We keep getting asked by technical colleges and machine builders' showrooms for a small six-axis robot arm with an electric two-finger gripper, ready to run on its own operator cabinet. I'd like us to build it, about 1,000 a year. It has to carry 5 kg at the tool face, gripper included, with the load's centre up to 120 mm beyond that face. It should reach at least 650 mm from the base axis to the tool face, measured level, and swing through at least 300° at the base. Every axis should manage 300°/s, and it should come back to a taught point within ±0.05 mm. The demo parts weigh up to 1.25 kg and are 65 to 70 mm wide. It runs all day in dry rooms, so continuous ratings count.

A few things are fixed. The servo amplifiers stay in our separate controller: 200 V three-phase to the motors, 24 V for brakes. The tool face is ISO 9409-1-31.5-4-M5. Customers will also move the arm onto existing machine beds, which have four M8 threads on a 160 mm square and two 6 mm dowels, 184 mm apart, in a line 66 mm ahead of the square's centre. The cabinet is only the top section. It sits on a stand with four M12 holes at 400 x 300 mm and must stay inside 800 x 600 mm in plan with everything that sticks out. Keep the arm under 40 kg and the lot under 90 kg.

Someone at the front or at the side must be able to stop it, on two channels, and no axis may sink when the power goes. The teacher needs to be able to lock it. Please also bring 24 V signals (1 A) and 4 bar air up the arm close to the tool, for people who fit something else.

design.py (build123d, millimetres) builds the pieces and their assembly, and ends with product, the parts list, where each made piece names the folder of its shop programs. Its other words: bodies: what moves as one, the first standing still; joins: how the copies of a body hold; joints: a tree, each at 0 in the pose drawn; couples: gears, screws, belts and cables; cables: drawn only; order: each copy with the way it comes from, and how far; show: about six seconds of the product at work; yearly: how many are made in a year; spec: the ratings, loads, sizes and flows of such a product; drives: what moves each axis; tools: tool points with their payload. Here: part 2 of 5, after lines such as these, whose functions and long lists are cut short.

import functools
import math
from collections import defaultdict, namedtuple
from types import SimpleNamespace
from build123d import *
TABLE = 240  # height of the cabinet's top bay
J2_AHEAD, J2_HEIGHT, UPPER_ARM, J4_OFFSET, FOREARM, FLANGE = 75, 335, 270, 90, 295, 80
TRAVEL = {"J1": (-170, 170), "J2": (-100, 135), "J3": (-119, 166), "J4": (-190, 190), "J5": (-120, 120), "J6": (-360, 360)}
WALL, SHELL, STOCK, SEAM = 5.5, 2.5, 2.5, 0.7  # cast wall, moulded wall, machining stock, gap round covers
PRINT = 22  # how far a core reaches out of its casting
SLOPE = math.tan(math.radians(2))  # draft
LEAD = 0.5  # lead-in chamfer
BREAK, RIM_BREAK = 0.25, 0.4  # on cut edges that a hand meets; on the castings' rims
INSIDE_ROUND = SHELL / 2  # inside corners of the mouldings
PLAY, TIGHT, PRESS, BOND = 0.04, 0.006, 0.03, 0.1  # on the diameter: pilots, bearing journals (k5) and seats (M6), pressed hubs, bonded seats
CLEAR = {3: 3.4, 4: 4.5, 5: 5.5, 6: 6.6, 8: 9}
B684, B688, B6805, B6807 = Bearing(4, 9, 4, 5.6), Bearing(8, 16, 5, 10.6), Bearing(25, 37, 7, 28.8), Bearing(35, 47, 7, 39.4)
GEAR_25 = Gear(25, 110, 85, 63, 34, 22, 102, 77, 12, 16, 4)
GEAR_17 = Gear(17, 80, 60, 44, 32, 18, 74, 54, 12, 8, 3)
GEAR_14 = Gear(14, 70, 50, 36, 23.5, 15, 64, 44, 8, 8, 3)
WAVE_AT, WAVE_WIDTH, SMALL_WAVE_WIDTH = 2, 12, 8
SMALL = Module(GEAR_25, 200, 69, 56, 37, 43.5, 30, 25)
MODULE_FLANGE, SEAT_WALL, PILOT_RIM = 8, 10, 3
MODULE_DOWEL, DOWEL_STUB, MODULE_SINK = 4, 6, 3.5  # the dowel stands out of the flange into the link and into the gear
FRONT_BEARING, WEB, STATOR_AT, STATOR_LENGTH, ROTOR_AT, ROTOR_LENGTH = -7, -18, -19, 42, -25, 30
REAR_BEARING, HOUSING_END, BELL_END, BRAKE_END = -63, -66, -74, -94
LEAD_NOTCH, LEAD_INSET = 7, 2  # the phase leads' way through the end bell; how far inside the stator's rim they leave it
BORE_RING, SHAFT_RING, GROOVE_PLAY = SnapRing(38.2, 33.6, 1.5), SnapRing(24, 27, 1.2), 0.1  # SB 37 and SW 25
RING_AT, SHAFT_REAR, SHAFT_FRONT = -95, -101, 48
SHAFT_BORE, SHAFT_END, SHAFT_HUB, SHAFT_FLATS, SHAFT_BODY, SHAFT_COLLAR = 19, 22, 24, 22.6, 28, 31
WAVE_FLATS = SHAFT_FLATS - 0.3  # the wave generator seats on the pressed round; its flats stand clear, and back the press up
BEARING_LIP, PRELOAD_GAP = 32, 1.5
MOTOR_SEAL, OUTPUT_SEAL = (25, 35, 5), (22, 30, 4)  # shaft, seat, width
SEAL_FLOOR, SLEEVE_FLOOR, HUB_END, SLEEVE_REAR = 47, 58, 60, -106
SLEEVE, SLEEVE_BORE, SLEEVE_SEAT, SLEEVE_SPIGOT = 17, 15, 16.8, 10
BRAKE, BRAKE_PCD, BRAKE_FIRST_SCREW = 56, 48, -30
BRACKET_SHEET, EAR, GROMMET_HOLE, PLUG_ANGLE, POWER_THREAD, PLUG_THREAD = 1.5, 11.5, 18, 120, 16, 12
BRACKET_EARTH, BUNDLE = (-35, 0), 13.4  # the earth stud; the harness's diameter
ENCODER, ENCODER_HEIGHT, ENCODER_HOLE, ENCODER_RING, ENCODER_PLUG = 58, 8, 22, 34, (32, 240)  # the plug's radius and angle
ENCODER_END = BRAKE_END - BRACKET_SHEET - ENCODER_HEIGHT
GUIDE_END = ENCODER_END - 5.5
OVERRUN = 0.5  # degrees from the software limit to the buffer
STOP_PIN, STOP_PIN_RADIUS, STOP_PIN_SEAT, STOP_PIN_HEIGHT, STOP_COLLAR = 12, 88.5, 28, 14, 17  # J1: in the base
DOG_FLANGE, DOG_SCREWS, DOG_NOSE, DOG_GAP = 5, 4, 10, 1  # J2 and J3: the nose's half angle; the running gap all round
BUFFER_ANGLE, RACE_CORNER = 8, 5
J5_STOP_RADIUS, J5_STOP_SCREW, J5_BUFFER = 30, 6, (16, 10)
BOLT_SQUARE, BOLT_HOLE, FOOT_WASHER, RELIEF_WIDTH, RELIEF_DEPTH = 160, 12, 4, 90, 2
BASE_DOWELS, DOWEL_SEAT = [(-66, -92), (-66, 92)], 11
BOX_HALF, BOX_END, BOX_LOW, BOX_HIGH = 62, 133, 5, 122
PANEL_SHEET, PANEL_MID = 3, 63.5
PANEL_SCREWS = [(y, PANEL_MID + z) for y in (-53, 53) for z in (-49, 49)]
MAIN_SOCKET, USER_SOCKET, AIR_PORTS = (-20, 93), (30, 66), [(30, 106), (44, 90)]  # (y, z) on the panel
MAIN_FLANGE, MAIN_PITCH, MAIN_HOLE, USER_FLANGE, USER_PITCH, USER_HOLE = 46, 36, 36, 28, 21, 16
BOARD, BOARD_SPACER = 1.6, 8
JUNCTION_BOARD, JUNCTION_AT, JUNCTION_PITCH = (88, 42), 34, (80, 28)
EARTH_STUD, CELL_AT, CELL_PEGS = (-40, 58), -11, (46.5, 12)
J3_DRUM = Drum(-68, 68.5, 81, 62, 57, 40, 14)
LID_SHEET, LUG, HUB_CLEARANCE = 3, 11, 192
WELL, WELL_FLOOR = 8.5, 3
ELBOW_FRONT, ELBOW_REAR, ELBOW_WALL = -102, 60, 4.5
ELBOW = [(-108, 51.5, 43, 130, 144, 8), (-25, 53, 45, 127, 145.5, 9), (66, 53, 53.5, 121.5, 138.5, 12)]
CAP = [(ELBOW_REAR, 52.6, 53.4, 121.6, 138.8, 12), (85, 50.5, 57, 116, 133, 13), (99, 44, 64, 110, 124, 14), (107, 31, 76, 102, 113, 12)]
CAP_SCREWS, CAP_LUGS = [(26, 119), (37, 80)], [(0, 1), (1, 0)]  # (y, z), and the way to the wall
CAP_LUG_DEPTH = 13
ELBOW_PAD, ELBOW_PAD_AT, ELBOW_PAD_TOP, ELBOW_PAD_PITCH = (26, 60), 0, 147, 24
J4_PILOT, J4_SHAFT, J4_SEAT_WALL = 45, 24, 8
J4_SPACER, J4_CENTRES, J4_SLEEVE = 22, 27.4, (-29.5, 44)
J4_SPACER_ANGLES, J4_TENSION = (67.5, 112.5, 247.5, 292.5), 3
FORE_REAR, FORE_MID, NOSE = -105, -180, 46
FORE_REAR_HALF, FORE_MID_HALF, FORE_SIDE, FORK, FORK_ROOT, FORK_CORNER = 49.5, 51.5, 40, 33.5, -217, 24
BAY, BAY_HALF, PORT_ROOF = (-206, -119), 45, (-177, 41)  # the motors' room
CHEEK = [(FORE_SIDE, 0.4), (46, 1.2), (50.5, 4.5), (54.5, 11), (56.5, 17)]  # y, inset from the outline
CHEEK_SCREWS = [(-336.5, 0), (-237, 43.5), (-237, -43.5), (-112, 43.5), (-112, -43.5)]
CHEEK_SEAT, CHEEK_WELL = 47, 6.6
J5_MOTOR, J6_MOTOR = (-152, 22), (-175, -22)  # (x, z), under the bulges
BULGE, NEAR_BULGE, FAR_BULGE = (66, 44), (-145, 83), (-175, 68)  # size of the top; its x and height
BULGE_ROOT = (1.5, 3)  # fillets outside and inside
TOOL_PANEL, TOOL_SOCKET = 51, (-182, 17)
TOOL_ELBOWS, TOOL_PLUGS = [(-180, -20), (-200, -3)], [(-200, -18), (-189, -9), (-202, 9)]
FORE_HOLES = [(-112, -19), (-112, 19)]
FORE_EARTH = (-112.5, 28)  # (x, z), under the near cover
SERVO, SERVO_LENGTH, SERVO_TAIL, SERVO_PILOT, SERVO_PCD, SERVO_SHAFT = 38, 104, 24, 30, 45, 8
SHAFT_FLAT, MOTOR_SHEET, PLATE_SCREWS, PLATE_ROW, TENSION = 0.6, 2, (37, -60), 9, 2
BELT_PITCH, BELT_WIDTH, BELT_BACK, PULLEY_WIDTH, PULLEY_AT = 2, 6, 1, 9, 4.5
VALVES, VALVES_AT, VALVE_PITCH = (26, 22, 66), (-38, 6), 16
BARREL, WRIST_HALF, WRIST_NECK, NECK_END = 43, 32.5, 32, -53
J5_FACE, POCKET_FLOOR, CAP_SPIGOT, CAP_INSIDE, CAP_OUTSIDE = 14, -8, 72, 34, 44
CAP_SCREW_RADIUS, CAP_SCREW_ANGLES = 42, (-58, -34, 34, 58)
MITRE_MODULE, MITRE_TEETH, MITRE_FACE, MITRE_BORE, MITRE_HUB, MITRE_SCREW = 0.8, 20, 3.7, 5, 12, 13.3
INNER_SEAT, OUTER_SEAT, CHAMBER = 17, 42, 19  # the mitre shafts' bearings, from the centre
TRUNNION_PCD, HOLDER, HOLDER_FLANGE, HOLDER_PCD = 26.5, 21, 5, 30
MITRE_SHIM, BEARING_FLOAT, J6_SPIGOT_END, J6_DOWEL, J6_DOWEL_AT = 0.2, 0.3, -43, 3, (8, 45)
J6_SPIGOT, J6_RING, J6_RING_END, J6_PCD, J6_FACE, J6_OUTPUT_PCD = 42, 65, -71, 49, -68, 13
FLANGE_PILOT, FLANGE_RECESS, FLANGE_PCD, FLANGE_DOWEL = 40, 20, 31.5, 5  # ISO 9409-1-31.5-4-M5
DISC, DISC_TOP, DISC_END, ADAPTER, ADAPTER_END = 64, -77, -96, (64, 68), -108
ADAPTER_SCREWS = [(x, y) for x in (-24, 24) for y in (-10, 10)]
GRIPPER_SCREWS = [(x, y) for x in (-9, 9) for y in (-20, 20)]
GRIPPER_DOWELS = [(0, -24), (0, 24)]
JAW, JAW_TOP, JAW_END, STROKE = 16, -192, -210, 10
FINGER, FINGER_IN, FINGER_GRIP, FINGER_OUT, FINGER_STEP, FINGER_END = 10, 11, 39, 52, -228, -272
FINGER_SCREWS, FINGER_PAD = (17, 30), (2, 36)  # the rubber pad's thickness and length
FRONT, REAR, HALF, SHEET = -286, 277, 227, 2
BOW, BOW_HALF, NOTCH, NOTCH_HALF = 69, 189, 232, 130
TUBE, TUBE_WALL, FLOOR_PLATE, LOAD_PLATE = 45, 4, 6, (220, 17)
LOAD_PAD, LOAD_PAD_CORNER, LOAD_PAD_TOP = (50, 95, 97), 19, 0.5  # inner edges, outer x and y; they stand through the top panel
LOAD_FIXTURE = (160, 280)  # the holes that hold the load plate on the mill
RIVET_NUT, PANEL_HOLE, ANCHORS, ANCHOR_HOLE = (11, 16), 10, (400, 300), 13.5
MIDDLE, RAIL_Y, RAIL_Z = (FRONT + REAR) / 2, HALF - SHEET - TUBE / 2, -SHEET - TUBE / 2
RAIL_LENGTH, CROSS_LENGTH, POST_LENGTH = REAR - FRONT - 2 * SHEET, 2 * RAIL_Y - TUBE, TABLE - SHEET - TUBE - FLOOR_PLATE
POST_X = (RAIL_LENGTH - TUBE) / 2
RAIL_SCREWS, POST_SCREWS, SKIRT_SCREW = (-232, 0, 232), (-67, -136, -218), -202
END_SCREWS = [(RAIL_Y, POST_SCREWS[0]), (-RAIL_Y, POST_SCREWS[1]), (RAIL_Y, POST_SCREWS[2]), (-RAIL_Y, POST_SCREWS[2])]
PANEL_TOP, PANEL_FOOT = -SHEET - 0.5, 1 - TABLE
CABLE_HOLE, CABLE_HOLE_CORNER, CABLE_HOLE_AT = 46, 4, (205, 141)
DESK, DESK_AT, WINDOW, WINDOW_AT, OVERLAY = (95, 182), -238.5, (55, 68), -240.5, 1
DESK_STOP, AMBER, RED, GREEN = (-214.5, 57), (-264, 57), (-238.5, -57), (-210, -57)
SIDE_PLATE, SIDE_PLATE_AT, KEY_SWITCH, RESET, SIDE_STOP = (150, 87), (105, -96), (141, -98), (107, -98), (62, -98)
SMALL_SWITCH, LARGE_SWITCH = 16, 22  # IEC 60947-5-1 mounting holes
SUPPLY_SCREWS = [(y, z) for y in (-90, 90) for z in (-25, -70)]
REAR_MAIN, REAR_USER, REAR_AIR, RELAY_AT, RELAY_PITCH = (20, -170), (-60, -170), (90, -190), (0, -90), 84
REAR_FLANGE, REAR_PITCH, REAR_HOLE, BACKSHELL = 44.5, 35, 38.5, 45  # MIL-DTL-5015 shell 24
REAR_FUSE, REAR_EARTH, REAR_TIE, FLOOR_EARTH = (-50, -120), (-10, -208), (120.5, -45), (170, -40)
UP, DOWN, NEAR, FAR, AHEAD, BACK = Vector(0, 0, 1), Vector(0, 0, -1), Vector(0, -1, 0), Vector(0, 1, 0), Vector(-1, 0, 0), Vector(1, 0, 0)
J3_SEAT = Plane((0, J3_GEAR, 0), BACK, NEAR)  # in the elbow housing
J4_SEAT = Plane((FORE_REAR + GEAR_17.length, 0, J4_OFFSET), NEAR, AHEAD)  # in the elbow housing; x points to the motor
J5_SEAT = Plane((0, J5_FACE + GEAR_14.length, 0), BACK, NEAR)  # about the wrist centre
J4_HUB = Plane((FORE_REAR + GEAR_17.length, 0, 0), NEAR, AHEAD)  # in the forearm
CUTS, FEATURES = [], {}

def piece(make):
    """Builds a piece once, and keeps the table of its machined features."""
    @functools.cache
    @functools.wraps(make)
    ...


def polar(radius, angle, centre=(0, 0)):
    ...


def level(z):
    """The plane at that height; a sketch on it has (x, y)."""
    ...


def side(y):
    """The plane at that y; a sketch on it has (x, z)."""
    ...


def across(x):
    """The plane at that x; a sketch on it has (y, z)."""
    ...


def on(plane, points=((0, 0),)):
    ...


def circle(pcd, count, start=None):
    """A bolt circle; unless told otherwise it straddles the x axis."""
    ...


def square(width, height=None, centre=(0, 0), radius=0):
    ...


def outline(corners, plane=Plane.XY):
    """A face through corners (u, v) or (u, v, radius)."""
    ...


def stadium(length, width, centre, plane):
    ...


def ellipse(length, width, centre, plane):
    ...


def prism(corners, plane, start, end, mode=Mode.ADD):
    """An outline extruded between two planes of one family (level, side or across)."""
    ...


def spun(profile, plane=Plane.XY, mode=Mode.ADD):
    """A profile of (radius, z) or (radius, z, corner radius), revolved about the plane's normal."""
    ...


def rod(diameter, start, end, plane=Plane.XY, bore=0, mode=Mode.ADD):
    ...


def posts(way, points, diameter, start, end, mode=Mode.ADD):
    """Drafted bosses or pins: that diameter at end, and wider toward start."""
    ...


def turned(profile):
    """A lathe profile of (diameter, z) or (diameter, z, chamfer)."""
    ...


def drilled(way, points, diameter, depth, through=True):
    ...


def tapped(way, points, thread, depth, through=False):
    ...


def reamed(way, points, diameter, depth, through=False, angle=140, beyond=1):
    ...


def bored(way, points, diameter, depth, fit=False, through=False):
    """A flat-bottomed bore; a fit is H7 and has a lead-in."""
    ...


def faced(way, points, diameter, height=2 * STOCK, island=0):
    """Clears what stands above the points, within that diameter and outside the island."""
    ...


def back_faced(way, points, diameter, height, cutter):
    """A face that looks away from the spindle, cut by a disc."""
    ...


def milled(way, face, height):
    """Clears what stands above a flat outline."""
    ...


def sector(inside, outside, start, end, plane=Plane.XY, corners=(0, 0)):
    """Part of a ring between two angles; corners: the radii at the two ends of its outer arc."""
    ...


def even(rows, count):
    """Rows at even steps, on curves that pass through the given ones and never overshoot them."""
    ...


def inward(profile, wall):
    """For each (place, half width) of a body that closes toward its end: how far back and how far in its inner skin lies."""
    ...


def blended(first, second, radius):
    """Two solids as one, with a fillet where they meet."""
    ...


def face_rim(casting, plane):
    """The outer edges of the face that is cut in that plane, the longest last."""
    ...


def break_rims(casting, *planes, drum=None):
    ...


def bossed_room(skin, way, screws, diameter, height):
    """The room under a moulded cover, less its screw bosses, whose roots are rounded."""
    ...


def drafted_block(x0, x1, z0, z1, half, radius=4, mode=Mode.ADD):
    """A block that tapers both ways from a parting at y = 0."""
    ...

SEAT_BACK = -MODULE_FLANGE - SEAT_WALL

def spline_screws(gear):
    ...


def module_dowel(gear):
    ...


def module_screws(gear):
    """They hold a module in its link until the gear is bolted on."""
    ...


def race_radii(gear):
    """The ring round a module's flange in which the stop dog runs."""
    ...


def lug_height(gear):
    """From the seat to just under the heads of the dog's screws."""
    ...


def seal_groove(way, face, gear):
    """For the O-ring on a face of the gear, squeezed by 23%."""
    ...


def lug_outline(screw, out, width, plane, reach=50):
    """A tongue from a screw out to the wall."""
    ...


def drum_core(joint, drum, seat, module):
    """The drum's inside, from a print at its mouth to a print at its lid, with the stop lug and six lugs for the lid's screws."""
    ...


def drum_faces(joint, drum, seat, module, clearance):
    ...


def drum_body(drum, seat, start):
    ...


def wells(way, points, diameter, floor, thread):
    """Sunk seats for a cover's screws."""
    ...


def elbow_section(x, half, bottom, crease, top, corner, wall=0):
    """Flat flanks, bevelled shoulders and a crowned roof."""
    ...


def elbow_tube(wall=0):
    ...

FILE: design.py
@functools.cache
def elbow_body():
    with BuildPart() as body:
        add(blended(elbow_tube(), drum_body(J3_DRUM, J3_SEAT, J3_DRUM.mouth - STOCK), J3_DRUM.blend))
        loft([ellipse(ELBOW_PAD[0] + g, ELBOW_PAD[1] + g, (ELBOW_PAD_AT, 0), level(ELBOW_PAD_TOP + h)) for h, g in ((-6, 10), (1.5, -2))])
        ends = [(ELBOW_FRONT - STOCK + 0.5, 60), (ELBOW_FRONT - STOCK - 1, 0), (ELBOW_FRONT - STOCK + 0.5, -60), (-130, -60), (-130, 60)]
        prism(ends, level, 30, 160, Mode.SUBTRACT)
    return body.part


@functools.cache
def elbow_core():
    front, back = J4_SEAT.origin.X - STOCK, J4_SEAT.origin.X + J4_SEAT_WALL + STOCK
    with BuildPart() as core:
        add(elbow_tube(ELBOW_WALL))
        extrude(elbow_section(*ELBOW[-1], ELBOW_WALL), PRINT, dir=BACK)
        split(bisect_by=across(back))
        rod(GEAR_25.outside + 14, SEAT_BACK - STOCK, 30, J3_SEAT, mode=Mode.SUBTRACT)
        for screw, out in zip(CAP_SCREWS, CAP_LUGS):
            extrude(lug_outline(screw, out, LUG, across(ELBOW_REAR - CAP_LUG_DEPTH)), ELBOW[-1][0] - ELBOW_REAR + CAP_LUG_DEPTH, dir=BACK, mode=Mode.SUBTRACT)
        add(drum_core("J3", J3_DRUM, J3_SEAT, SMALL))
        prism(square(86, 81, (-3, 7), 3), level, 35, 65)  # the harness's way from the drum
        room, bore = GEAR_17.outside / 2 + 2 - STOCK, J4_PILOT / 2 - STOCK
        spun([(0, back + 1), (bore, back + 1), (bore, front), (room, front, 3), (room, ELBOW_FRONT - PRINT), (0, ELBOW_FRONT - PRINT)],
             Plane((0, 0, J4_OFFSET), UP, BACK))
    return core.part


@piece
def make_elbow_housing():
    mouth = J4_SEAT.origin.X - ELBOW_FRONT
    with BuildPart() as elbow:
        add(elbow_body())
        add(elbow_core(), mode=Mode.SUBTRACT)
        drum_faces("J3", J3_DRUM, J3_SEAT, SMALL, 2 * J3_DRUM.mouth_radius + 6)
        milled(AHEAD, outline(square(116, 116, (0, J4_OFFSET + 3)), across(ELBOW_FRONT)), 2 * STOCK)
        bored(AHEAD, on(J4_SEAT.offset(mouth)), GEAR_17.outside + 4, mouth)
        bored(AHEAD, on(J4_SEAT), J4_PILOT, J4_SEAT_WALL + STOCK, fit=True, through=True)
        back_faced(AHEAD, on(J4_SEAT.offset(-J4_SEAT_WALL)), GEAR_17.spline + 3, 2 * STOCK, 36)
        drilled(AHEAD, on(J4_SEAT, circle(GEAR_17.inner_pcd, GEAR_17.inner_count, 0)), CLEAR[3], J4_SEAT_WALL)
        tapped(AHEAD, on(J4_SEAT, j4_spacers()), 3, J4_SEAT_WALL, through=True)
        milled(BACK, outline(square(136, 100, (0, 99)), across(ELBOW_REAR)), 8)
        tapped(BACK, on(across(ELBOW_REAR), CAP_SCREWS), 4, 9)
        milled(UP, outline(square(ELBOW_PAD[0] + 6, ELBOW_PAD[1] + 6, (ELBOW_PAD_AT, 0)), level(ELBOW_PAD_TOP)), 3)
        tapped(UP, on(level(ELBOW_PAD_TOP), elbow_pad_holes()), 5, 8, through=True)
        break_rims(elbow, across(ELBOW_FRONT), drum=J3_DRUM)
    return elbow.part


def j4_spacers():
    return [polar(GEAR_17.inner_pcd / 2, a) for a in J4_SPACER_ANGLES]


def elbow_pad_holes():
    return [(ELBOW_PAD_AT, s * ELBOW_PAD_PITCH / 2) for s in (1, -1)]


@functools.cache
def elbow_cap_forms():
    screws = on(across(ELBOW_REAR), CAP_SCREWS)
    shifts = inward([r[:2] for r in CAP], SHELL)
    with BuildPart() as outer:
        loft([elbow_section(*r) for r in even(CAP, 7)])
        wells(BACK, screws, WELL, WELL_FLOOR, 4)
    with BuildPart() as inner:
        loft([elbow_section(*r) for r in even([(r[0] - back, *r[1:], d) for r, (back, d) in zip(CAP, shifts)], 7)])
    return outer.part, bossed_room(inner.part, AHEAD, screws, WELL + 3.4, 50)


@piece
def make_elbow_cap():
    outer, room = elbow_cap_forms()
    with BuildPart() as cap:
        add(outer)
        add(room, mode=Mode.SUBTRACT)
    return cap.part


# ================================================================ Forearm

def forearm_outline(y, inset, rear):
    nose = [polar(NOSE - inset, a, (-FOREARM, 0)) for a in (95, 180, 265)]
    with BuildSketch(side(y)) as sketch:
        with BuildLine():
            ThreePointArc(*nose)
            ThreePointArc(nose[2], (FORE_MID, inset - FORE_MID_HALF), (rear, inset - FORE_REAR_HALF))
            Line((rear, inset - FORE_REAR_HALF), (rear, FORE_REAR_HALF - inset))
            ThreePointArc((rear, FORE_REAR_HALF - inset), (FORE_MID, FORE_MID_HALF - inset), nose[0])
        make_face()
    return sketch.sketch.face()


def bay_outline(y, more):
    """The motors' room; its roof is thicker under the air ports."""
    front, rear, half, roof, step = BAY[0] - more, BAY[1] + more, BAY_HALF + more, PORT_ROOF[1] + more, PORT_ROOF[0] - more
    return outline([(front, -half, 7 + more), (rear, -half, 7 + more), (rear, half, 7 + more), (step + 4, half, 3), (step, roof, 3), (front, roof, 3)], side(y))


def fork_gap(stock, end):
    half, root = FORK - stock, FORK_ROOT - stock
    return [(end, -half), (root, -half, FORK_CORNER - stock), (root, half, FORK_CORNER - stock), (end, half)]


def motor_place(motor, way):
    """A forearm motor's flange: z out of that side, x toward the plate's short end."""
    return Plane((motor[0], way.Y * FORE_SIDE, motor[1]), BACK * way.Y, way)


J5_PLATE, J6_PLATE = motor_place(J5_MOTOR, FAR), motor_place(J6_MOTOR, NEAR)


def plate_screws():
    return [(x, y) for x in PLATE_SCREWS for y in (-PLATE_ROW, PLATE_ROW)]


def cap_screws(centre=(0, 0)):
    return [polar(CAP_SCREW_RADIUS, a, centre) for a in CAP_SCREW_ANGLES]


@functools.cache
def forearm_body():
    faces = [(y, SLOPE * (abs(y) - FORE_SIDE)) for y in (-FORE_SIDE - STOCK, 0, FORE_SIDE + STOCK)]
    with BuildPart() as body:
        loft([forearm_outline(y, inset, FORE_REAR + 2 - inset) for y, inset in faces], ruled=True)
        loft([outline(square(38 - 2 * inset, 8 - inset, (TOOL_SOCKET[0] - 5, TOOL_PANEL - 2)), side(y)) for y, inset in faces], ruled=True)  # the tool panel's stock
        loft([bay_outline(y, inset) for y, inset in faces], ruled=True, mode=Mode.SUBTRACT)
        for way, bore in ((FAR, CAP_SPIGOT), (NEAR, B6807.outside)):
            posts(-way, [(-FOREARM, way.Y * FORE_SIDE, 0)], bore - 2 * STOCK - 1, -2 * STOCK, 12, Mode.SUBTRACT)
    return body.part


@functools.cache
def forearm_core():
    with BuildPart() as core:
        drafted_block(-FOREARM - NOSE - PRINT, FORK_ROOT + 10, -FORE_MID_HALF - PRINT, FORE_MID_HALF + PRINT, FORK)
        prism(fork_gap(STOCK, -400), level, -100, 100, Mode.INTERSECT)
    return core.part


@piece
def make_forearm():
    cheek, centre = FORE_SIDE - FORK, [(-FOREARM, 0)]
    rear, top = J4_HUB.offset(GEAR_17.length), level(TOOL_PANEL)
    with BuildPart() as fork:
        add(forearm_body())
        add(forearm_core(), mode=Mode.SUBTRACT)
        for way in (UP, DOWN):
            milled(way, outline(fork_gap(0, -370), level(-way.Z)), FORE_MID_HALF + 3)
        fillet(fork.edges().sort_by_distance((-FOREARM - NOSE, FORK, 0))[0], BREAK)  # it runs on all round the fork's gap
        milled(UP, outline(square(42, 96, (TOOL_SOCKET[0] - 5, 0)), top), 4)
        bored(UP, on(top, [TOOL_SOCKET]), USER_HOLE, 13, through=True)
        tapped(UP, on(top, square(USER_PITCH, centre=TOOL_SOCKET)), 3, 12, through=True)
        tapped(UP, on(top, TOOL_ELBOWS + TOOL_PLUGS), 5, 15, through=True)
        tapped(UP, on(level(FORE_MID_HALF), FORE_HOLES), 4, 8)
        for way, plate in ((FAR, J5_PLATE), (NEAR, J6_PLATE)):
            face = side(way.Y * FORE_SIDE)
            milled(way, outline(square(260, 120, (-222, 0)), face), 2 * STOCK)
            tapped(way, on(face, CHEEK_SCREWS[:3]), 3, cheek + 1.5, through=True)
            tapped(way, on(face, CHEEK_SCREWS[3:]) + on(plate, plate_screws()), 3, 7)
        bored(FAR, on(side(FORE_SIDE), centre), CAP_SPIGOT, cheek, fit=True, through=True)
        bored(FAR, on(side(-FORK), centre), B6807.outside + BOND, cheek, fit=True, through=True)  # the ring finds the gear's axis, and is bonded there
        tapped(FAR, on(side(FORE_SIDE), cap_screws(centre[0])), 4, cheek, through=True)
        tapped(NEAR, [(J5_STOP_RADIUS - FOREARM, -FORE_SIDE, 0)], J5_STOP_SCREW, cheek, through=True)
        tapped(NEAR, on(side(-FORE_SIDE), [FORE_EARTH]), 4, 7)
        milled(BACK, outline(square(96, 116), across(FORE_REAR)), 2 * STOCK)
        bored(BACK, on(rear), J4_PILOT, 4, fit=True)
        bored(BACK, on(rear.offset(4)), SLEEVE + BOND, J4_SLEEVE[1] - GEAR_17.length - 4, fit=True)
        bored(BACK, on(J4_HUB.offset(J4_SLEEVE[1])), SLEEVE_BORE, 4, through=True)
        tapped(BACK, on(rear, j4_ring_screws()), 3, 8.5)
        chamfer(face_rim(fork, across(FORE_REAR))[:-2], RIM_BREAK)  # the cheek covers lie on the two long edges
        for way in (FAR, NEAR):
            fillet(face_rim(fork, side(way.Y * FORE_SIDE)), BREAK)
    return fork.part


def j4_ring_screws():
    return circle(GEAR_17.outer_pcd, GEAR_17.outer_count, 0)


def cheek_skin(way, wall):
    """A cheek cover with the bulge over a motor's tail; with a wall, the room under it."""
    (_, z), (x, top) = (J6_MOTOR, FAR_BULGE) if way.Y > 0 else (J5_MOTOR, NEAR_BULGE)
    shifts = inward([(y, -inset) for y, inset in CHEEK], wall)
    rows = [(y - back, inset + d, FORE_REAR - wall - inset / 4) for (y, inset), (back, d) in zip(CHEEK, shifts)]
    with BuildPart() as bulge:
        loft([stadium(BULGE[0] + 2.4 * g - 2 * wall, BULGE[1] + g - 2 * wall, (x - g, z), side(way.Y * y)) for y, g in ((44, 6.5), (top - wall, 0))])
        fillet(bulge.faces().sort_by(Axis((0, 0, 0), way))[-1].edges(), 3.5 - wall)
    with BuildPart() as skin:
        loft([forearm_outline(way.Y * y, inset, rear) for y, inset, rear in even(rows, 7)])
        creases = skin.faces().sort_by(Axis((0, 0, 0), way))[-1].edges().sort_by(Axis.X)
        fillet(creases if wall else creases[:-1], INSIDE_ROUND + SHELL - wall)
    return blended(skin.solid(), bulge.solid(), BULGE_ROOT[bool(wall)])


@functools.cache
def cheek_cover_forms(sign):
    way, screws = FAR * sign, on(side(sign * FORE_SIDE), CHEEK_SCREWS)
    with BuildPart() as outer:
        add(cheek_skin(way, 0))
        wells(way, screws, CHEEK_WELL, CHEEK_SEAT - FORE_SIDE, 3)
    return outer.part, bossed_room(cheek_skin(way, SHELL), -way, screws, CHEEK_WELL + 2.6, 20)


@piece
def make_cheek_cover(sign):
    outer, room = cheek_cover_forms(sign)
    with BuildPart() as cover:
        add(outer)
        add(room, mode=Mode.SUBTRACT)
    return cover.part


# ================================================================ Wrist

def wrist_buffers():
    """At the ends of the arc in which the J5 stop screw runs."""
    past = OVERRUN + 2 * math.degrees(math.asin((J5_BUFFER[0] + J5_STOP_SCREW) / 4 / J5_STOP_RADIUS))
    return [polar(J5_STOP_RADIUS, 90 - limit - math.copysign(past, limit)) for limit in TRAVEL["J5"]]


def holder_screws():
    """None on the side of the J5 gear."""
    return circle(HOLDER_PCD, 4, 0)[:3]


@functools.cache
def wrist_body():
    half, axis = WRIST_HALF + STOCK, Plane((0, 0, 0), UP, FAR)
    with BuildPart() as body:
        spun([(0, -half), (BARREL - SLOPE * half / 2, -half), (BARREL + SLOPE * half / 4, 0), (BARREL - SLOPE * half / 2, half), (0, half)], axis)
        rod(2 * WRIST_NECK, NECK_END - 2 * STOCK, 0)
        end = NECK_END - STOCK
        prism([(-40, end + 0.5), (0, end - 0.5), (40, end + 0.5), (40, end - 10), (-40, end - 10)], across, -40, 40, Mode.SUBTRACT)
        room = GEAR_14.outside / 2 - STOCK
        spun([(0, J5_FACE + STOCK), (room - 1, J5_FACE + STOCK, 3), (room, half), (0, half)], axis, Mode.SUBTRACT)
        spun([(0, -INNER_SEAT - STOCK), (B6807.bore / 2 - STOCK - 1, -INNER_SEAT - STOCK, 3), (B6807.bore / 2 - STOCK, -half), (0, -half)], axis, Mode.SUBTRACT)
        pocket = []
        for y, width in ((-half, 15), (POCKET_FLOOR, 12)):  # the stop screw's arc
            with BuildSketch(side(y), mode=Mode.PRIVATE) as sketch:
                SlotArc(Edge.make_circle(J5_STOP_RADIUS, start_angle=80 - TRAVEL["J5"][1], end_angle=100 - TRAVEL["J5"][0]), width)
            pocket.append(sketch.sketch.face())
        loft(pocket, mode=Mode.SUBTRACT)
        fillet([e for e in body.edges() if abs(e.center().Y - POCKET_FLOOR) < 0.01], 3)
    return body.part


@functools.cache
def wrist_core():
    radius, floor = J6_SPIGOT / 2 - STOCK, HOLDER_FLANGE - OUTER_SEAT - STOCK
    with BuildPart() as core:
        spun([(0, floor), (radius, floor, 3), (radius, NECK_END - STOCK - PRINT), (0, NECK_END - STOCK - PRINT)])
    return core.part


@piece
def make_wrist():
    boss, floor = FORE_SIDE - B6807.width, side(J5_FACE)
    with BuildPart() as wrist:
        add(wrist_body())
        add(wrist_core(), mode=Mode.SUBTRACT)
        faced(FAR, on(side(WRIST_HALF)), 2 * BARREL + 4)
        bored(FAR, on(side(WRIST_HALF)), GEAR_14.outside, WRIST_HALF - J5_FACE, fit=True)
        bored(FAR, on(floor), B684.outside, B684.width + BEARING_FLOAT, fit=True)
        drilled(FAR, on(side(J5_FACE - B684.width - BEARING_FLOAT)), 7, 3)
        tapped(FAR, on(floor, circle(GEAR_14.outer_pcd, GEAR_14.outer_count)), 3, 6)
        faced(NEAR, on(side(-boss)), 2 * BARREL + 4)
        faced(NEAR, on(side(-WRIST_HALF)), 2 * BARREL + 4, 1, island=B6807.split - 0.4)
        bored(NEAR, on(side(-boss)), B6807.bore, boss - INNER_SEAT + 0.3, fit=True)
        bored(NEAR, on(side(0.3 - INNER_SEAT)), CHAMBER, INNER_SEAT + 7.7)
        tapped(NEAR, on(side(0.3 - INNER_SEAT), circle(TRUNNION_PCD, 4)), 3, 6)
        for at in on(side(-WRIST_HALF), wrist_buffers()):
            bored(NEAR, [at], *J5_BUFFER)
        faced(DOWN, on(level(NECK_END)), 2 * WRIST_NECK + 4)
        bored(DOWN, on(level(NECK_END)), J6_SPIGOT, -NECK_END - OUTER_SEAT + HOLDER_FLANGE, fit=True)
        bored(DOWN, on(level(HOLDER_FLANGE - OUTER_SEAT)), HOLDER, OUTER_SEAT - HOLDER_FLANGE - INNER_SEAT + 0.3, fit=True)
        bored(DOWN, on(level(0.3 - INNER_SEAT)), CHAMBER, INNER_SEAT - 6.3)
        tapped(DOWN, on(level(NECK_END), circle(J6_PCD, 8)), 3, 8)
        tapped(DOWN, [(x, -y, HOLDER_FLANGE - OUTER_SEAT) for x, y in holder_screws()], 3, 7)
    return wrist.part


# ================================================================ Drive modules of J1, J2 and J3

def brake_screws():
    return circle(BRAKE_PCD, 3, BRAKE_FIRST_SCREW)


def ring_groove(ring, start):
    end = start + ring.thickness + GROOVE_PLAY
    rod(max(ring.groove, ring.rim), start, end, bore=min(ring.groove, ring.rim), mode=Mode.SUBTRACT)
    CUTS.append(SimpleNamespace(kind="grooved", d=ring.groove, rim=ring.rim, start=start, end=end))


def bell_screws(module):
    return circle((module.housing + module.stator) / 2, 4)


@piece
def make_motor_housing(module):
    gear, spigot, body, seat = module.gear, module.housing - 0.1, module.housing - 0.5, FRONT_BEARING - B6805.width
    with BuildPart() as housing:
        turned([(MOTOR_SEAL[1], 0, LEAD), (gear.spline, 0), (gear.spline, PILOT_RIM, LEAD), (gear.spline + 5, PILOT_RIM, LEAD),
                (gear.spline + 5, -MODULE_FLANGE, LEAD), (spigot, -MODULE_FLANGE), (spigot, SEAT_BACK),
                (body, SEAT_BACK - 1), (body, HOUSING_END, 0.3), (module.stator, HOUSING_END, 0.3), (module.stator, STATOR_AT),
                (module.stator - 4, STATOR_AT), (module.stator - 4, WEB), (B6805.outside - TIGHT, WEB, LEAD), (B6805.outside - TIGHT, FRONT_BEARING),
                (BEARING_LIP, FRONT_BEARING), (BEARING_LIP, -MOTOR_SEAL[2]), (MOTOR_SEAL[1], -MOTOR_SEAL[2])])
        ring_groove(BORE_RING, seat - BORE_RING.thickness - GROOVE_PLAY)
        seal_groove(UP, level(0), gear)
        drilled(UP, on(level(0), spline_screws(gear)), CLEAR[gear.screw], MODULE_FLANGE)
        drilled(UP, on(level(0), module_screws(gear)), CLEAR[3], MODULE_FLANGE)
        bored(UP, on(level(0), module_screws(gear)), 6, MODULE_SINK)
        reamed(UP, on(level(0), module_dowel(gear)), MODULE_DOWEL, MODULE_FLANGE, through=True)
        tapped(DOWN, on(level(HOUSING_END), bell_screws(module)), 3, 7)
    return housing.part


@piece
def make_end_bell(module):
    floor, body = REAR_BEARING - B6805.width - PRELOAD_GAP, module.housing - 0.5
    with BuildPart() as bell:
        turned([(B6805.outside, REAR_BEARING, LEAD), (module.stator - PLAY, REAR_BEARING, LEAD), (module.stator - PLAY, HOUSING_END),
                (body, HOUSING_END), (body, BELL_END, 0.3), (BEARING_LIP, BELL_END, LEAD), (BEARING_LIP, floor), (B6805.outside, floor)])
        drilled(DOWN, on(level(BELL_END), bell_screws(module)), CLEAR[3], HOUSING_END - BELL_END)
        tapped(DOWN, on(level(BELL_END), brake_screws()), 3, REAR_BEARING - BELL_END, through=True)
        with BuildSketch(level(BELL_END)):  # the leads lie in this notch while the module passes its pilot bore
            SlotCenterPoint(polar(body / 2, PLUG_ANGLE), polar(module.stator / 2 - LEAD_INSET, PLUG_ANGLE), LEAD_NOTCH)
        extrude(amount=REAR_BEARING - BELL_END, mode=Mode.SUBTRACT)
    return bell.part


def shaft_flat(way, height, start, end):
    """A flat on a shaft along z, at that height over its axis."""
    milled(way, outline(square(24, end - start, (0, (start + end) / 2)), across(way.X * height)), 1.5)

@piece
def make_rotor_shaft():
    journal, front, rear = B6805.bore + TIGHT, FRONT_BEARING - B6805.width, BELL_END - 1
    with BuildPart() as shaft:
        turned([(SHAFT_BORE, SHAFT_FRONT), (SHAFT_END, SHAFT_FRONT, LEAD), (SHAFT_END, WAVE_AT + WAVE_WIDTH + 1),
                (SHAFT_HUB + PRESS, WAVE_AT + WAVE_WIDTH + 1, LEAD), (SHAFT_HUB + PRESS, WAVE_AT), (journal, WAVE_AT, 0.2), (journal, front),
                (SHAFT_BODY, front), (SHAFT_BODY, ROTOR_AT + 4), (SHAFT_COLLAR, ROTOR_AT + 4, 0.3), (SHAFT_COLLAR, ROTOR_AT, 0.3),
                (SHAFT_BODY - BOND, ROTOR_AT), (SHAFT_BODY - BOND, REAR_BEARING, 0.3), (journal, REAR_BEARING), (journal, rear, 0.3),
                (SHAFT_HUB - BOND, rear), (SHAFT_HUB - BOND, RING_AT, 0.3), (SHAFT_END - BOND, RING_AT), (SHAFT_END - BOND, SHAFT_REAR, LEAD),
                (SHAFT_BORE, SHAFT_REAR)])
        ring_groove(SHAFT_RING, FRONT_BEARING)
        for way in (BACK, AHEAD):
            shaft_flat(way, WAVE_FLATS / 2, WAVE_AT, WAVE_AT + WAVE_WIDTH + 2)
            shaft_flat(way, SHAFT_FLATS / 2, RING_AT - 1, rear)
    return shaft.part


@piece
def make_sleeve(start, end):
    with BuildPart() as sleeve:
        turned([(SLEEVE_BORE, end, 0.3), (SLEEVE, end, 0.3), (SLEEVE, start, 0.3), (SLEEVE_BORE, start, 0.3)])
    return sleeve.part


@piece
def make_cable_sleeve():
    """Both ends are alike: one is pressed into the moving link, the other turns in the sleeve guide."""
    spigot, front, rear = SLEEVE_SEAT + PRESS, SLEEVE_FLOOR - SLEEVE_SPIGOT, SLEEVE_REAR + SLEEVE_SPIGOT
    with BuildPart() as sleeve:
        turned([(SLEEVE_BORE, SLEEVE_FLOOR, 0.3), (spigot, SLEEVE_FLOOR, 0.3), (spigot, front), (SLEEVE, front - 1), (SLEEVE, rear + 1), (spigot, rear),
                (spigot, SLEEVE_REAR, 0.3), (SLEEVE_BORE, SLEEVE_REAR, 0.3)])
    return sleeve.part


@piece
def make_sleeve_guide():
    """The plain bearing of the cable sleeve's tail. Its flared mouth keeps the harness off the sleeve's rim."""
    nose, floor, pilot = SHAFT_REAR - 0.5, SLEEVE_REAR - 0.5, ENCODER_HOLE - BOND
    with BuildPart() as guide:
        turned([(SLEEVE, nose, LEAD), (pilot, nose, LEAD), (pilot, ENCODER_END), (ENCODER, ENCODER_END), (ENCODER, GUIDE_END, LEAD),
                (SLEEVE_BORE, GUIDE_END, 2), (SLEEVE_BORE, floor), (SLEEVE, floor)])
        drilled(DOWN, on(level(GUIDE_END), circle(BRAKE_PCD, 3)), CLEAR[3], ENCODER_END - GUIDE_END)
    return guide.part


@piece
def make_stop_pin():
    with BuildPart() as pin:
        turned([(0, STOP_PIN_HEIGHT), (STOP_PIN + PRESS, STOP_PIN_HEIGHT, LEAD), (STOP_PIN + PRESS, -STOP_PIN_SEAT, 1), (0, -STOP_PIN_SEAT)])
    return pin.part


def dog_screws(gear):
    return circle(gear.outer_pcd, gear.outer_count, 180 * (1 - DOG_SCREWS) / gear.outer_count)[:DOG_SCREWS]


@piece
def make_stop_dog(gear):
    """Lies on the gear's outer ring under four of its screws; the nose reaches down into the race."""
    inside, outside = gear.spline / 2 + 2.5 + DOG_GAP, race_radii(gear)[1] - DOG_GAP
    half = 180 * (DOG_SCREWS - 0.6) / gear.outer_count
    with BuildPart() as dog:
        extrude(sector(inside, outside, -half, half), DOG_FLANGE, dir=UP)
        extrude(sector(inside, outside, -DOG_NOSE, DOG_NOSE), MODULE_FLANGE + gear.length - gear.ring - DOG_GAP, dir=UP)
        drilled(UP, on(level(DOG_FLANGE), dog_screws(gear)), CLEAR[gear.screw], DOG_FLANGE)
    return dog.part


@piece
def make_buffer(gear):
    """90 Shore A. It fills the end of the race, with its back on the lug; turned over, it fits the other end."""
    with BuildPart() as buffer:
        extrude(sector(*race_radii(gear), 0, BUFFER_ANGLE, corners=(RACE_CORNER, 0)), lug_height(gear), dir=UP)
    return buffer.part


@piece
def make_harness_bracket(module):
    ears = [polar(module.ear, a) for a in (0, PLUG_ANGLE)] + [BRACKET_EARTH]
    with BuildPart() as bracket:
        with BuildSketch() as blank:
            Circle(BRAKE / 2 + 1)
            for ear, width in zip(ears, (2 * EAR, 2 * EAR, EAR)):
                SlotCenterPoint((ear[0] / 2, ear[1] / 2), ear, width)
            fillet([v for v in blank.vertices() if abs(Vector(v).length - BRAKE / 2 - 1) < 0.01], 3)
            Circle(19, mode=Mode.SUBTRACT)
            for ear, hole in zip(ears, (GROMMET_HOLE, POWER_THREAD + 0.4, CLEAR[4])):
                with Locations(ear):
                    Circle(hole / 2, mode=Mode.SUBTRACT)
            with Locations(circle(BRAKE_PCD, 3)):
                Circle(CLEAR[3] / 2, mode=Mode.SUBTRACT)
        extrude(amount=BRACKET_SHEET)
    return bracket.part


@piece
def make_junction_board():
    with BuildPart() as board:
        with BuildSketch():
            Rectangle(*JUNCTION_BOARD)
            with GridLocations(*JUNCTION_PITCH, 2, 2):
                Circle(1.6, mode=Mode.SUBTRACT)
            with Locations([(s * CELL_PEGS[0] / 2, CELL_AT - s * CELL_PEGS[1] / 2) for s in (-1, 1)]):
                Circle(1.3, mode=Mode.SUBTRACT)  # Keystone 2460 holder for an AA cell
        extrude(amount=BOARD)
    return board.part


def junction_spacers():
    return square(*JUNCTION_PITCH, (0, JUNCTION_AT))


@piece
def make_connector_panel():
    """Lies on the connector box; its x and y are the base's y and z."""
    face = level(PANEL_SHEET)
    with BuildPart() as panel:
        with BuildSketch():
            with Locations((0, PANEL_MID)):
                RectangleRounded(2 * BOX_HALF - 6, BOX_HIGH - BOX_LOW - 7, 5)
            for places, hole in (([MAIN_SOCKET], MAIN_HOLE), ([USER_SOCKET], USER_HOLE), (AIR_PORTS, PLUG_THREAD + 0.4),
                                 (PANEL_SCREWS + [EARTH_STUD], CLEAR[4]), (junction_spacers(), CLEAR[3])):
                with Locations(places):
                    Circle(hole / 2, mode=Mode.SUBTRACT)
        extrude(amount=PANEL_SHEET)
        tapped(UP, on(face, square(MAIN_PITCH, centre=MAIN_SOCKET) + square(USER_PITCH, centre=USER_SOCKET)), 3, PANEL_SHEET, through=True)
    return panel.part


# ================================================================ Drives of J4, J5 and J6

@piece
def make_j4_motor_plate():
    """Forked, so that it comes off with the harness in place."""
    end = J4_CENTRES + SERVO / 2 + 0.5
    edge = [(end, 20.5, 3), (25, 20.5, 3), (17, 29.5, 3), (-17, 29.5, 3)]
    with BuildPart() as plate:
        with BuildSketch():
            add(outline(edge + [(x, -y, r) for x, y, r in edge[::-1]]))
            SlotCenterPoint((-J4_CENTRES, 0), (0, 0), SLEEVE + J4_TENSION, mode=Mode.SUBTRACT)
            with Locations((J4_CENTRES, 0)):
                Circle(SERVO_PILOT / 2 + 0.15, mode=Mode.SUBTRACT)
                with Locations(circle(SERVO_PCD, 4)):
                    Circle(CLEAR[3] / 2, mode=Mode.SUBTRACT)
            with Locations(j4_spacers()):
                SlotCenterToCenter(J4_TENSION, CLEAR[3], mode=Mode.SUBTRACT)
        extrude(amount=MOTOR_SHEET)
    return plate.part


def valve_screws():
    return [(VALVES_AT[0] + s * VALVE_PITCH / 2, VALVES_AT[1]) for s in (-1, 1)]


@piece
def make_wrist_motor_plate():
    edge = [(PLATE_SCREWS[0] + 5.5, 13.5, 3), (28, 13.5, 3), (21, 20.5, 3), (-21, 20.5, 3), (PLATE_SCREWS[1] - 5.5, 13, 3)]
    with BuildPart() as plate:
        with BuildSketch():
            add(outline(edge + [(x, -y, r) for x, y, r in edge[::-1]]))
            Circle(SERVO_PILOT / 2 + 0.15, mode=Mode.SUBTRACT)
            with Locations(circle(SERVO_PCD, 4) + valve_screws()):
                Circle(CLEAR[3] / 2, mode=Mode.SUBTRACT)
            with Locations(plate_screws()):
                SlotCenterToCenter(TENSION, CLEAR[3], mode=Mode.SUBTRACT)
        extrude(amount=MOTOR_SHEET)
    return plate.part


CAP_BEARING, CAP_SINK, TRUNNION_SINK, HOLDER_SINK = CAP_OUTSIDE - 1 - B688.width, 3.2, 5.3, 2.5
PULLEY_SEAT, PULLEY_END = FORE_SIDE + PULLEY_AT, FORE_SIDE + PULLEY_AT + PULLEY_WIDTH
J5_HUB, J5_PRESS = 9, 0.02


@piece
def make_gear_cap():
    """Holds the J5 gear's circular spline in the far cheek; its z is the forearm's y."""
    spline, nose, ear = J5_SEAT.origin.Y, CAP_SPIGOT / 2 + 0.3, CAP_SCREW_RADIUS + 5
    with BuildPart() as cap:
        with BuildSketch(level(CAP_INSIDE)) as blank:
            with BuildLine():
                ThreePointArc(*[polar(nose, a) for a in (106, 180, 254)])
                Line(polar(nose, 254), polar(ear, -66))
                ThreePointArc(*[polar(ear, a) for a in (-66, 0, 66)])
                Line(polar(ear, 66), polar(nose, 106))
            make_face()
            fillet(blank.vertices().group_by(Axis.X)[-1], 4)
        extrude(amount=CAP_OUTSIDE - CAP_INSIDE)
        faced(DOWN, on(level(FORE_SIDE)), 3 * ear, FORE_SIDE - CAP_INSIDE, island=CAP_SPIGOT - PLAY)
        bored(DOWN, on(level(CAP_INSIDE)), GEAR_14.spline, spline - CAP_INSIDE, fit=True)
        bored(DOWN, on(level(spline)), B688.outside + PLAY, CAP_BEARING + B688.width - spline, fit=True)  # the locating bearing is bonded
        bored(DOWN, on(level(CAP_OUTSIDE - 1)), 13, 1, through=True)
        drilled(DOWN, on(level(spline), spline_screws(GEAR_14)), CLEAR[3], CAP_OUTSIDE - spline)
        drilled(DOWN, on(level(FORE_SIDE), cap_screws()), CLEAR[4], CAP_OUTSIDE - FORE_SIDE)
        bored(UP, on(level(CAP_OUTSIDE), spline_screws(GEAR_14)), 6, CAP_SINK)
    return cap.part


@piece
def make_j5_shaft():
    hub = J5_SEAT.origin.Y - WAVE_AT - SMALL_WAVE_WIDTH
    with BuildPart() as shaft:
        turned([(0, PULLEY_END), (SERVO_SHAFT - PLAY, PULLEY_END, LEAD), (SERVO_SHAFT - PLAY, CAP_OUTSIDE), (B688.bore + TIGHT, CAP_OUTSIDE - 0.5),
                (B688.bore + TIGHT, CAP_BEARING), (J5_HUB + J5_PRESS, CAP_BEARING, 0.2), (J5_HUB + J5_PRESS, hub), (11, hub, 0.3), (11, J5_FACE + 1, LEAD),
                (5.4, J5_FACE + 1), (5.4, J5_FACE), (B684.bore + TIGHT, J5_FACE), (B684.bore + TIGHT, J5_FACE - B684.width, 0.3), (0, J5_FACE - B684.width)])
        shaft_flat(BACK, J5_HUB / 2 - 0.4, hub, CAP_BEARING + 1)
        shaft_flat(BACK, SERVO_SHAFT / 2 - SHAFT_FLAT, PULLEY_SEAT, PULLEY_END + 1)
    return shaft.part


MITRE_TIP = 6.5


@piece
def make_mitre_shaft():
    journal, waist = B688.bore + TIGHT, B688.bore - PLAY
    with BuildPart() as shaft:
        turned([(0, PULLEY_END), (waist, PULLEY_END, LEAD), (waist, PULLEY_SEAT), (10, PULLEY_SEAT, 0.3), (10, OUTER_SEAT, 0.3), (journal, OUTER_SEAT),
                (journal, OUTER_SEAT - B688.width), (waist, OUTER_SEAT - B688.width - LEAD), (waist, INNER_SEAT, LEAD),
                (MITRE_BORE - PLAY, INNER_SEAT), (MITRE_BORE - PLAY, MITRE_TIP, 0.3), (0, MITRE_TIP)])
        shaft_flat(BACK, SERVO_SHAFT / 2 - SHAFT_FLAT, PULLEY_SEAT, PULLEY_END + 1)
        shaft_flat(BACK, MITRE_BORE / 2 - SHAFT_FLAT, MITRE_TIP - 1, INNER_SEAT - 1)
    return shaft.part


def twin_seats():
    """The inside of a holder with a 688 bearing at each end. Each has one ring pressed and one bonded, so that nothing is forced through its balls."""
    tight, bonded, inner, outer = B688.outside - TIGHT, B688.outside + PLAY, INNER_SEAT + B688.width, OUTER_SEAT - B688.width
    return [(tight, INNER_SEAT, 0.3), (tight, inner), (13, inner), (13, outer), (bonded, outer), (bonded, OUTER_SEAT, 0.3)]


@piece
def make_trunnion():
    start = FORE_SIDE - B6807.width
    with BuildPart() as trunnion:
        turned([(38, OUTER_SEAT, LEAD), (38, FORE_SIDE), (B6807.bore + TIGHT, FORE_SIDE), (B6807.bore + TIGHT, start + 0.5),
                (B6807.bore - PLAY, start), (B6807.bore - PLAY, INNER_SEAT, LEAD), *twin_seats()])
        drilled(UP, on(level(OUTER_SEAT), circle(TRUNNION_PCD, 4)), CLEAR[3], OUTER_SEAT - INNER_SEAT)
        bored(UP, on(level(OUTER_SEAT), circle(TRUNNION_PCD, 4)), 6, TRUNNION_SINK)
    return trunnion.part


@piece
def make_bearing_holder():
    under = OUTER_SEAT - HOLDER_FLANGE
    with BuildPart() as holder:
        turned([(J6_SPIGOT - 0.5, OUTER_SEAT, LEAD), (J6_SPIGOT - 0.5, under, LEAD), (HOLDER - PLAY, under), (HOLDER - PLAY, INNER_SEAT, LEAD), *twin_seats()])
        drilled(UP, on(level(OUTER_SEAT), holder_screws()), CLEAR[3], HOLDER_FLANGE)
        bored(UP, on(level(OUTER_SEAT), holder_screws()), 6, HOLDER_SINK)
    return holder.part


# ================================================================ Tool flange and hand

FLANGE_SPIGOT, FLANGE_FLOOR, FLANGE_SINK, DISC_SINK, ADAPTER_SINK, FINGER_SINK = 22, 6 - FLANGE, 3, 7, 6, 7


@piece
def make_tool_flange():
    """ISO 9409-1-31.5-4-M5"""
    face, back = level(-FLANGE), J6_FACE + 2
    with BuildPart() as flange:
        turned([(0, back), (FLANGE_SPIGOT - PLAY, back, LEAD), (FLANGE_SPIGOT - PLAY, J6_FACE), (FLANGE_PILOT - PLAY / 2, J6_FACE, 0.3),
                (FLANGE_PILOT - PLAY / 2, -FLANGE, LEAD), (0, -FLANGE)])
        bored(DOWN, on(face), FLANGE_RECESS, FLANGE + FLANGE_FLOOR, fit=True)
        drilled(DOWN, on(level(FLANGE_FLOOR), circle(J6_OUTPUT_PCD, 4, 0)), CLEAR[3], back - FLANGE_FLOOR)
        bored(DOWN, on(level(FLANGE_FLOOR), circle(J6_OUTPUT_PCD, 4, 0)), 6, FLANGE_SINK)
        tapped(DOWN, on(face, circle(FLANGE_PCD, 4)), 5, FLANGE + J6_FACE, through=True)
        reamed(DOWN, on(face, [(FLANGE_PCD / 2, 0)]), FLANGE_DOWEL, 7)
        reamed(DOWN, on(level(FLANGE_FLOOR), [polar(*J6_DOWEL_AT)]), J6_DOWEL, back - FLANGE_FLOOR, through=True)
    return flange.part


@piece
def make_adapter_disc():
    under = level(DISC_END)
    with BuildPart() as disc:
        turned([(0, DISC_TOP), (DISC, DISC_TOP, LEAD), (DISC, DISC_END, LEAD), (0, DISC_END)])
        bored(UP, on(level(DISC_TOP)), FLANGE_PILOT, FLANGE + DISC_TOP, fit=True)  # ISO 9409-1-31.5-4-M5
        reamed(UP, on(level(-FLANGE), [(FLANGE_PCD / 2, 0)]), FLANGE_DOWEL, 6)
        drilled(DOWN, on(under, circle(FLANGE_PCD, 4)), CLEAR[5], -FLANGE - DISC_END)
        bored(DOWN, on(under, circle(FLANGE_PCD, 4)), 10, DISC_SINK)
        tapped(DOWN, on(under, ADAPTER_SCREWS), 4, 8)
        reamed(DOWN, on(under, GRIPPER_DOWELS), 4, 7)
    return disc.part


@piece
def make_adapter_plate():
    top, under, thickness = level(DISC_END), level(ADAPTER_END), DISC_END - ADAPTER_END
    with BuildPart() as plate:
        with BuildSketch(under):
            RectangleRounded(*ADAPTER, 1.5)
        extrude(amount=thickness)
        drilled(UP, on(top, GRIPPER_SCREWS + ADAPTER_SCREWS), CLEAR[4], thickness)
        bored(UP, on(top, GRIPPER_SCREWS), 8, ADAPTER_SINK)
        reamed(UP, on(top, GRIPPER_DOWELS), 4, thickness, through=True)
        bored(DOWN, on(under, ADAPTER_SCREWS), 8, ADAPTER_SINK)
        tapped(AHEAD, [(-ADAPTER[0] / 2, 0, ADAPTER_END + thickness / 2)], 4, 8)
    return plate.part


@piece
def make_finger():
    with BuildPart() as finger:
        prism([(FINGER_IN, JAW_END), (FINGER_IN, FINGER_STEP), (FINGER_GRIP, FINGER_STEP, 2.5), (FINGER_GRIP, FINGER_END),
               (FINGER_OUT, FINGER_END), (FINGER_OUT, JAW_END)], across, -FINGER / 2, FINGER / 2)
        drilled(UP, [(0, y, JAW_END) for y in FINGER_SCREWS], CLEAR[3], JAW_END - FINGER_STEP)
        bored(DOWN, [(0, y, FINGER_STEP) for y in FINGER_SCREWS], 6, FINGER_SINK)
    return finger.part


# ================================================================ Cabinet

def tube_section(plane):
    with BuildSketch(plane) as section:
        RectangleRounded(TUBE, TUBE, 1.5 * TUBE_WALL)
        RectangleRounded(TUBE - 2 * TUBE_WALL, TUBE - 2 * TUBE_WALL, 0.5 * TUBE_WALL, mode=Mode.SUBTRACT)
    return section.sketch


@piece
def make_side_rail():
    with BuildPart() as rail:
        extrude(tube_section(across(0)), RAIL_LENGTH / 2, both=True)
        for way in (UP, NEAR):
            drilled(way, [BACK * x + way * TUBE / 2 for x in RAIL_SCREWS], RIVET_NUT[0], TUBE_WALL)
    return rail.part


@piece
def make_cross_rail():
    with BuildPart() as rail:
        extrude(tube_section(side(0)), CROSS_LENGTH / 2, both=True)
    return rail.part


@piece
def make_post():
    with BuildPart() as post:
        extrude(tube_section(level(FLOOR_PLATE - TABLE)), POST_LENGTH)
        drilled(AHEAD, [(-TUBE / 2, 0, z) for z in POST_SCREWS], RIVET_NUT[0], TUBE_WALL)
        for way in (NEAR, FAR):
            drilled(way, [way * TUBE / 2 + UP * SKIRT_SCREW], RIVET_NUT[0], TUBE_WALL)
    return post.part


def load_pads(plane=Plane.XY, gap=0):
    """Under the four corners of the base's foot."""
    inner, x, y = LOAD_PAD[0] - gap, LOAD_PAD[1] + gap, LOAD_PAD[2] + gap
    corners = [(inner, inner, gap), (x, inner, gap), (x, y, LOAD_PAD_CORNER + gap), (inner, y, gap)]
    return [outline([(a * u, b * v, r) for u, v, r in corners[::a * b]], plane) for a in (-1, 1) for b in (-1, 1)]


@piece
def make_load_plate():
    """Its pads are faced after welding and left bare, so that the base is bolted metal to metal"""
    width, thickness = LOAD_PLATE
    top = thickness + SHEET + LOAD_PAD_TOP
    with BuildPart() as plate:
        with BuildSketch():
            Rectangle(width, CROSS_LENGTH)
        extrude(amount=thickness)
        for pad in load_pads():
            extrude(pad, top, dir=UP)
        plain_holes(UP, on(level(thickness), square(*LOAD_FIXTURE)), CLEAR[6], thickness)
        tapped(UP, on(level(top), square(BOLT_SQUARE)), 8, top, through=True)
        reamed(UP, on(level(top), BASE_DOWELS), 6, DOWEL_SEAT, angle=118, beyond=0.5)
    return plate.part


def break_edges(plate, windows=0):
    """Along a flat plate's outline and its windows, on both faces."""
    faces = plate.faces().sort_by(Axis.Z)
    chamfer([e for face in (faces[0], faces[-1]) for wire in face.wires().sort_by(SortBy.LENGTH)[-1 - windows:] for e in wire.edges()], BREAK)


def break_bent_edges(panel):
    """Along the top, the foot and the two ends of a bent panel."""
    rims = [panel.faces().sort_by(axis)[k] for axis in (Axis.Y, Axis.Z) for k in (0, -1)]
    chamfer([e for e in panel.edges() if any(e in rim.edges() for rim in rims)], BREAK)


def cabinet_plan():
    with BuildSketch() as plan:
        with BuildLine():
            half = [(FRONT, BOW_HALF), (FRONT, HALF), (REAR, HALF), (REAR, NOTCH_HALF), (NOTCH, NOTCH_HALF)]
            Polyline(*half, *[(x, -y) for x, y in half[::-1]])
            ThreePointArc((FRONT, -BOW_HALF), (FRONT - BOW, 0), (FRONT, BOW_HALF))
        make_face()
    return plan.sketch


def relay_screws():
    return [(RELAY_AT[0] + s * RELAY_PITCH / 2, RELAY_AT[1]) for s in (-1, 1)]


@piece
def make_floor_plate():
    """The top bay stands by itself; against the drives' peak torques it is bolted to its stand with four M12.
    Their holes lie clear of the rails, for a straight driver from above before the top panel goes on"""
    with BuildPart() as plate:
        with BuildSketch():
            add(cabinet_plan())
            with Locations(square(*ANCHORS, (MIDDLE, 0))):
                Circle(ANCHOR_HOLE / 2, mode=Mode.SUBTRACT)
        extrude(amount=FLOOR_PLATE)
        break_edges(plate)
        tapped(UP, on(level(FLOOR_PLATE), relay_screws() + [FLOOR_EARTH]), 4, FLOOR_PLATE, through=True)
    return plate.part


def top_screws():
    return [(MIDDLE + x, y) for x in RAIL_SCREWS for y in (-RAIL_Y, RAIL_Y)]


def desk_cutouts():
    with BuildSketch() as cutouts:
        with Locations(DESK_STOP, AMBER, RED, GREEN):
            Circle(SMALL_SWITCH / 2 + 0.2)
        with Locations((WINDOW_AT, 0)):
            RectangleRounded(*WINDOW, 1)
    return cutouts.sketch


@piece
def make_top_panel():
    with BuildPart() as panel:
        with BuildSketch():
            add(cabinet_plan())
            add(desk_cutouts(), mode=Mode.SUBTRACT)
            add(load_pads(gap=1), mode=Mode.SUBTRACT)
            with Locations(top_screws()):
                Circle(PANEL_HOLE / 2, mode=Mode.SUBTRACT)
            with Locations(CABLE_HOLE_AT):
                RectangleRounded(CABLE_HOLE, CABLE_HOLE, CABLE_HOLE_CORNER, mode=Mode.SUBTRACT)
        extrude(amount=SHEET)
        break_edges(panel)
    return panel.part


@piece
def make_desk_plate():
    with BuildPart() as plate:
        with BuildSketch():
            with Locations((DESK_AT, 0)):
                RectangleRounded(*DESK, 9)
            add(desk_cutouts(), mode=Mode.SUBTRACT)
        extrude(amount=OVERLAY)
        break_edges(plate, windows=1)
    return plate.part


def side_screws():
    return [(MIDDLE + x, RAIL_Z) for x in RAIL_SCREWS] + [(MIDDLE + s * POST_X, SKIRT_SCREW) for s in (-1, 1)]


@piece
def make_side_panel(switches):
    """Its x and y are the cabinet's x and z."""
    with BuildPart() as panel:
        with BuildSketch():
            with Locations((MIDDLE, (PANEL_TOP + PANEL_FOOT + FLOOR_PLATE) / 2)):
                Rectangle(REAR - FRONT, PANEL_TOP - PANEL_FOOT - FLOOR_PLATE)
            with Locations(side_screws()):
                Circle(PANEL_HOLE / 2, mode=Mode.SUBTRACT)
            if switches:
                with Locations(KEY_SWITCH, RESET, SIDE_STOP):
                    Circle(LARGE_SWITCH / 2 + 0.2, mode=Mode.SUBTRACT)
        extrude(amount=SHEET)
        break_edges(panel)
    return panel.part


@piece
def make_switch_plate():
    with BuildPart() as plate:
        with BuildSketch():
            with Locations(SIDE_PLATE_AT):
                RectangleRounded(*SIDE_PLATE, 7)
            with Locations(KEY_SWITCH, RESET, SIDE_STOP):
                Circle(LARGE_SWITCH / 2 + 0.2, mode=Mode.SUBTRACT)
        extrude(amount=OVERLAY)
        break_edges(plate)
    return plate.part


END_HALF, BEND = HALF - SHEET - 0.5, 2
BOW_RADIUS = (BOW_HALF ** 2 + BOW ** 2) / (2 * BOW)


@piece
def make_front_panel():
    centre = FRONT - BOW + BOW_RADIUS
    inner = math.sqrt((BOW_RADIUS - SHEET) ** 2 - (centre - FRONT - SHEET) ** 2)
    with BuildPart() as panel:
        with BuildSketch(level(PANEL_FOOT + FLOOR_PLATE)) as section:
            with BuildLine():
                for x, half, crown in ((FRONT, BOW_HALF, FRONT - BOW), (FRONT + SHEET, inner, FRONT - BOW + SHEET)):
                    ThreePointArc((x, -half), (crown, 0), (x, half))
                for s in (-1, 1):
                    Polyline((FRONT, s * BOW_HALF), (FRONT, s * END_HALF), (FRONT + SHEET, s * END_HALF), (FRONT + SHEET, s * inner))
            make_face()
            for x, radius in ((FRONT, BEND), (FRONT + SHEET, BEND + SHEET)):
                fillet([v for v in section.vertices() if abs(v.X - x) < 0.01 and abs(v.Y) < END_HALF - 1], radius)
        extrude(amount=PANEL_TOP - PANEL_FOOT - FLOOR_PLATE)
        break_bent_edges(panel)
        with BuildSketch(across(FRONT)):
            with Locations(END_SCREWS):
                Circle(PANEL_HOLE / 2)
        extrude(amount=SHEET, mode=Mode.SUBTRACT)
    return panel.part


def rear_holes():
    """(y, z) and diameter of the holes in the rear panel's recess."""
    users = [(REAR_USER[0] + s * 20, REAR_USER[1]) for s in (-1, 1)]
    screws = square(REAR_PITCH, centre=REAR_MAIN) + [p for at in users for p in square(USER_PITCH, centre=at)]
    return {"supply": (SUPPLY_SCREWS, CLEAR[4]), "lead": ([(0, -60)], 16), "main": ([REAR_MAIN], REAR_HOLE), "user": (users, USER_HOLE),
            "screws": (screws, CLEAR[3]), "unions": ([REAR_AIR, REAR_FUSE], PLUG_THREAD + 0.4), "earth": ([REAR_EARTH], CLEAR[4]),
            "tie": ([REAR_TIE], CLEAR[5])}
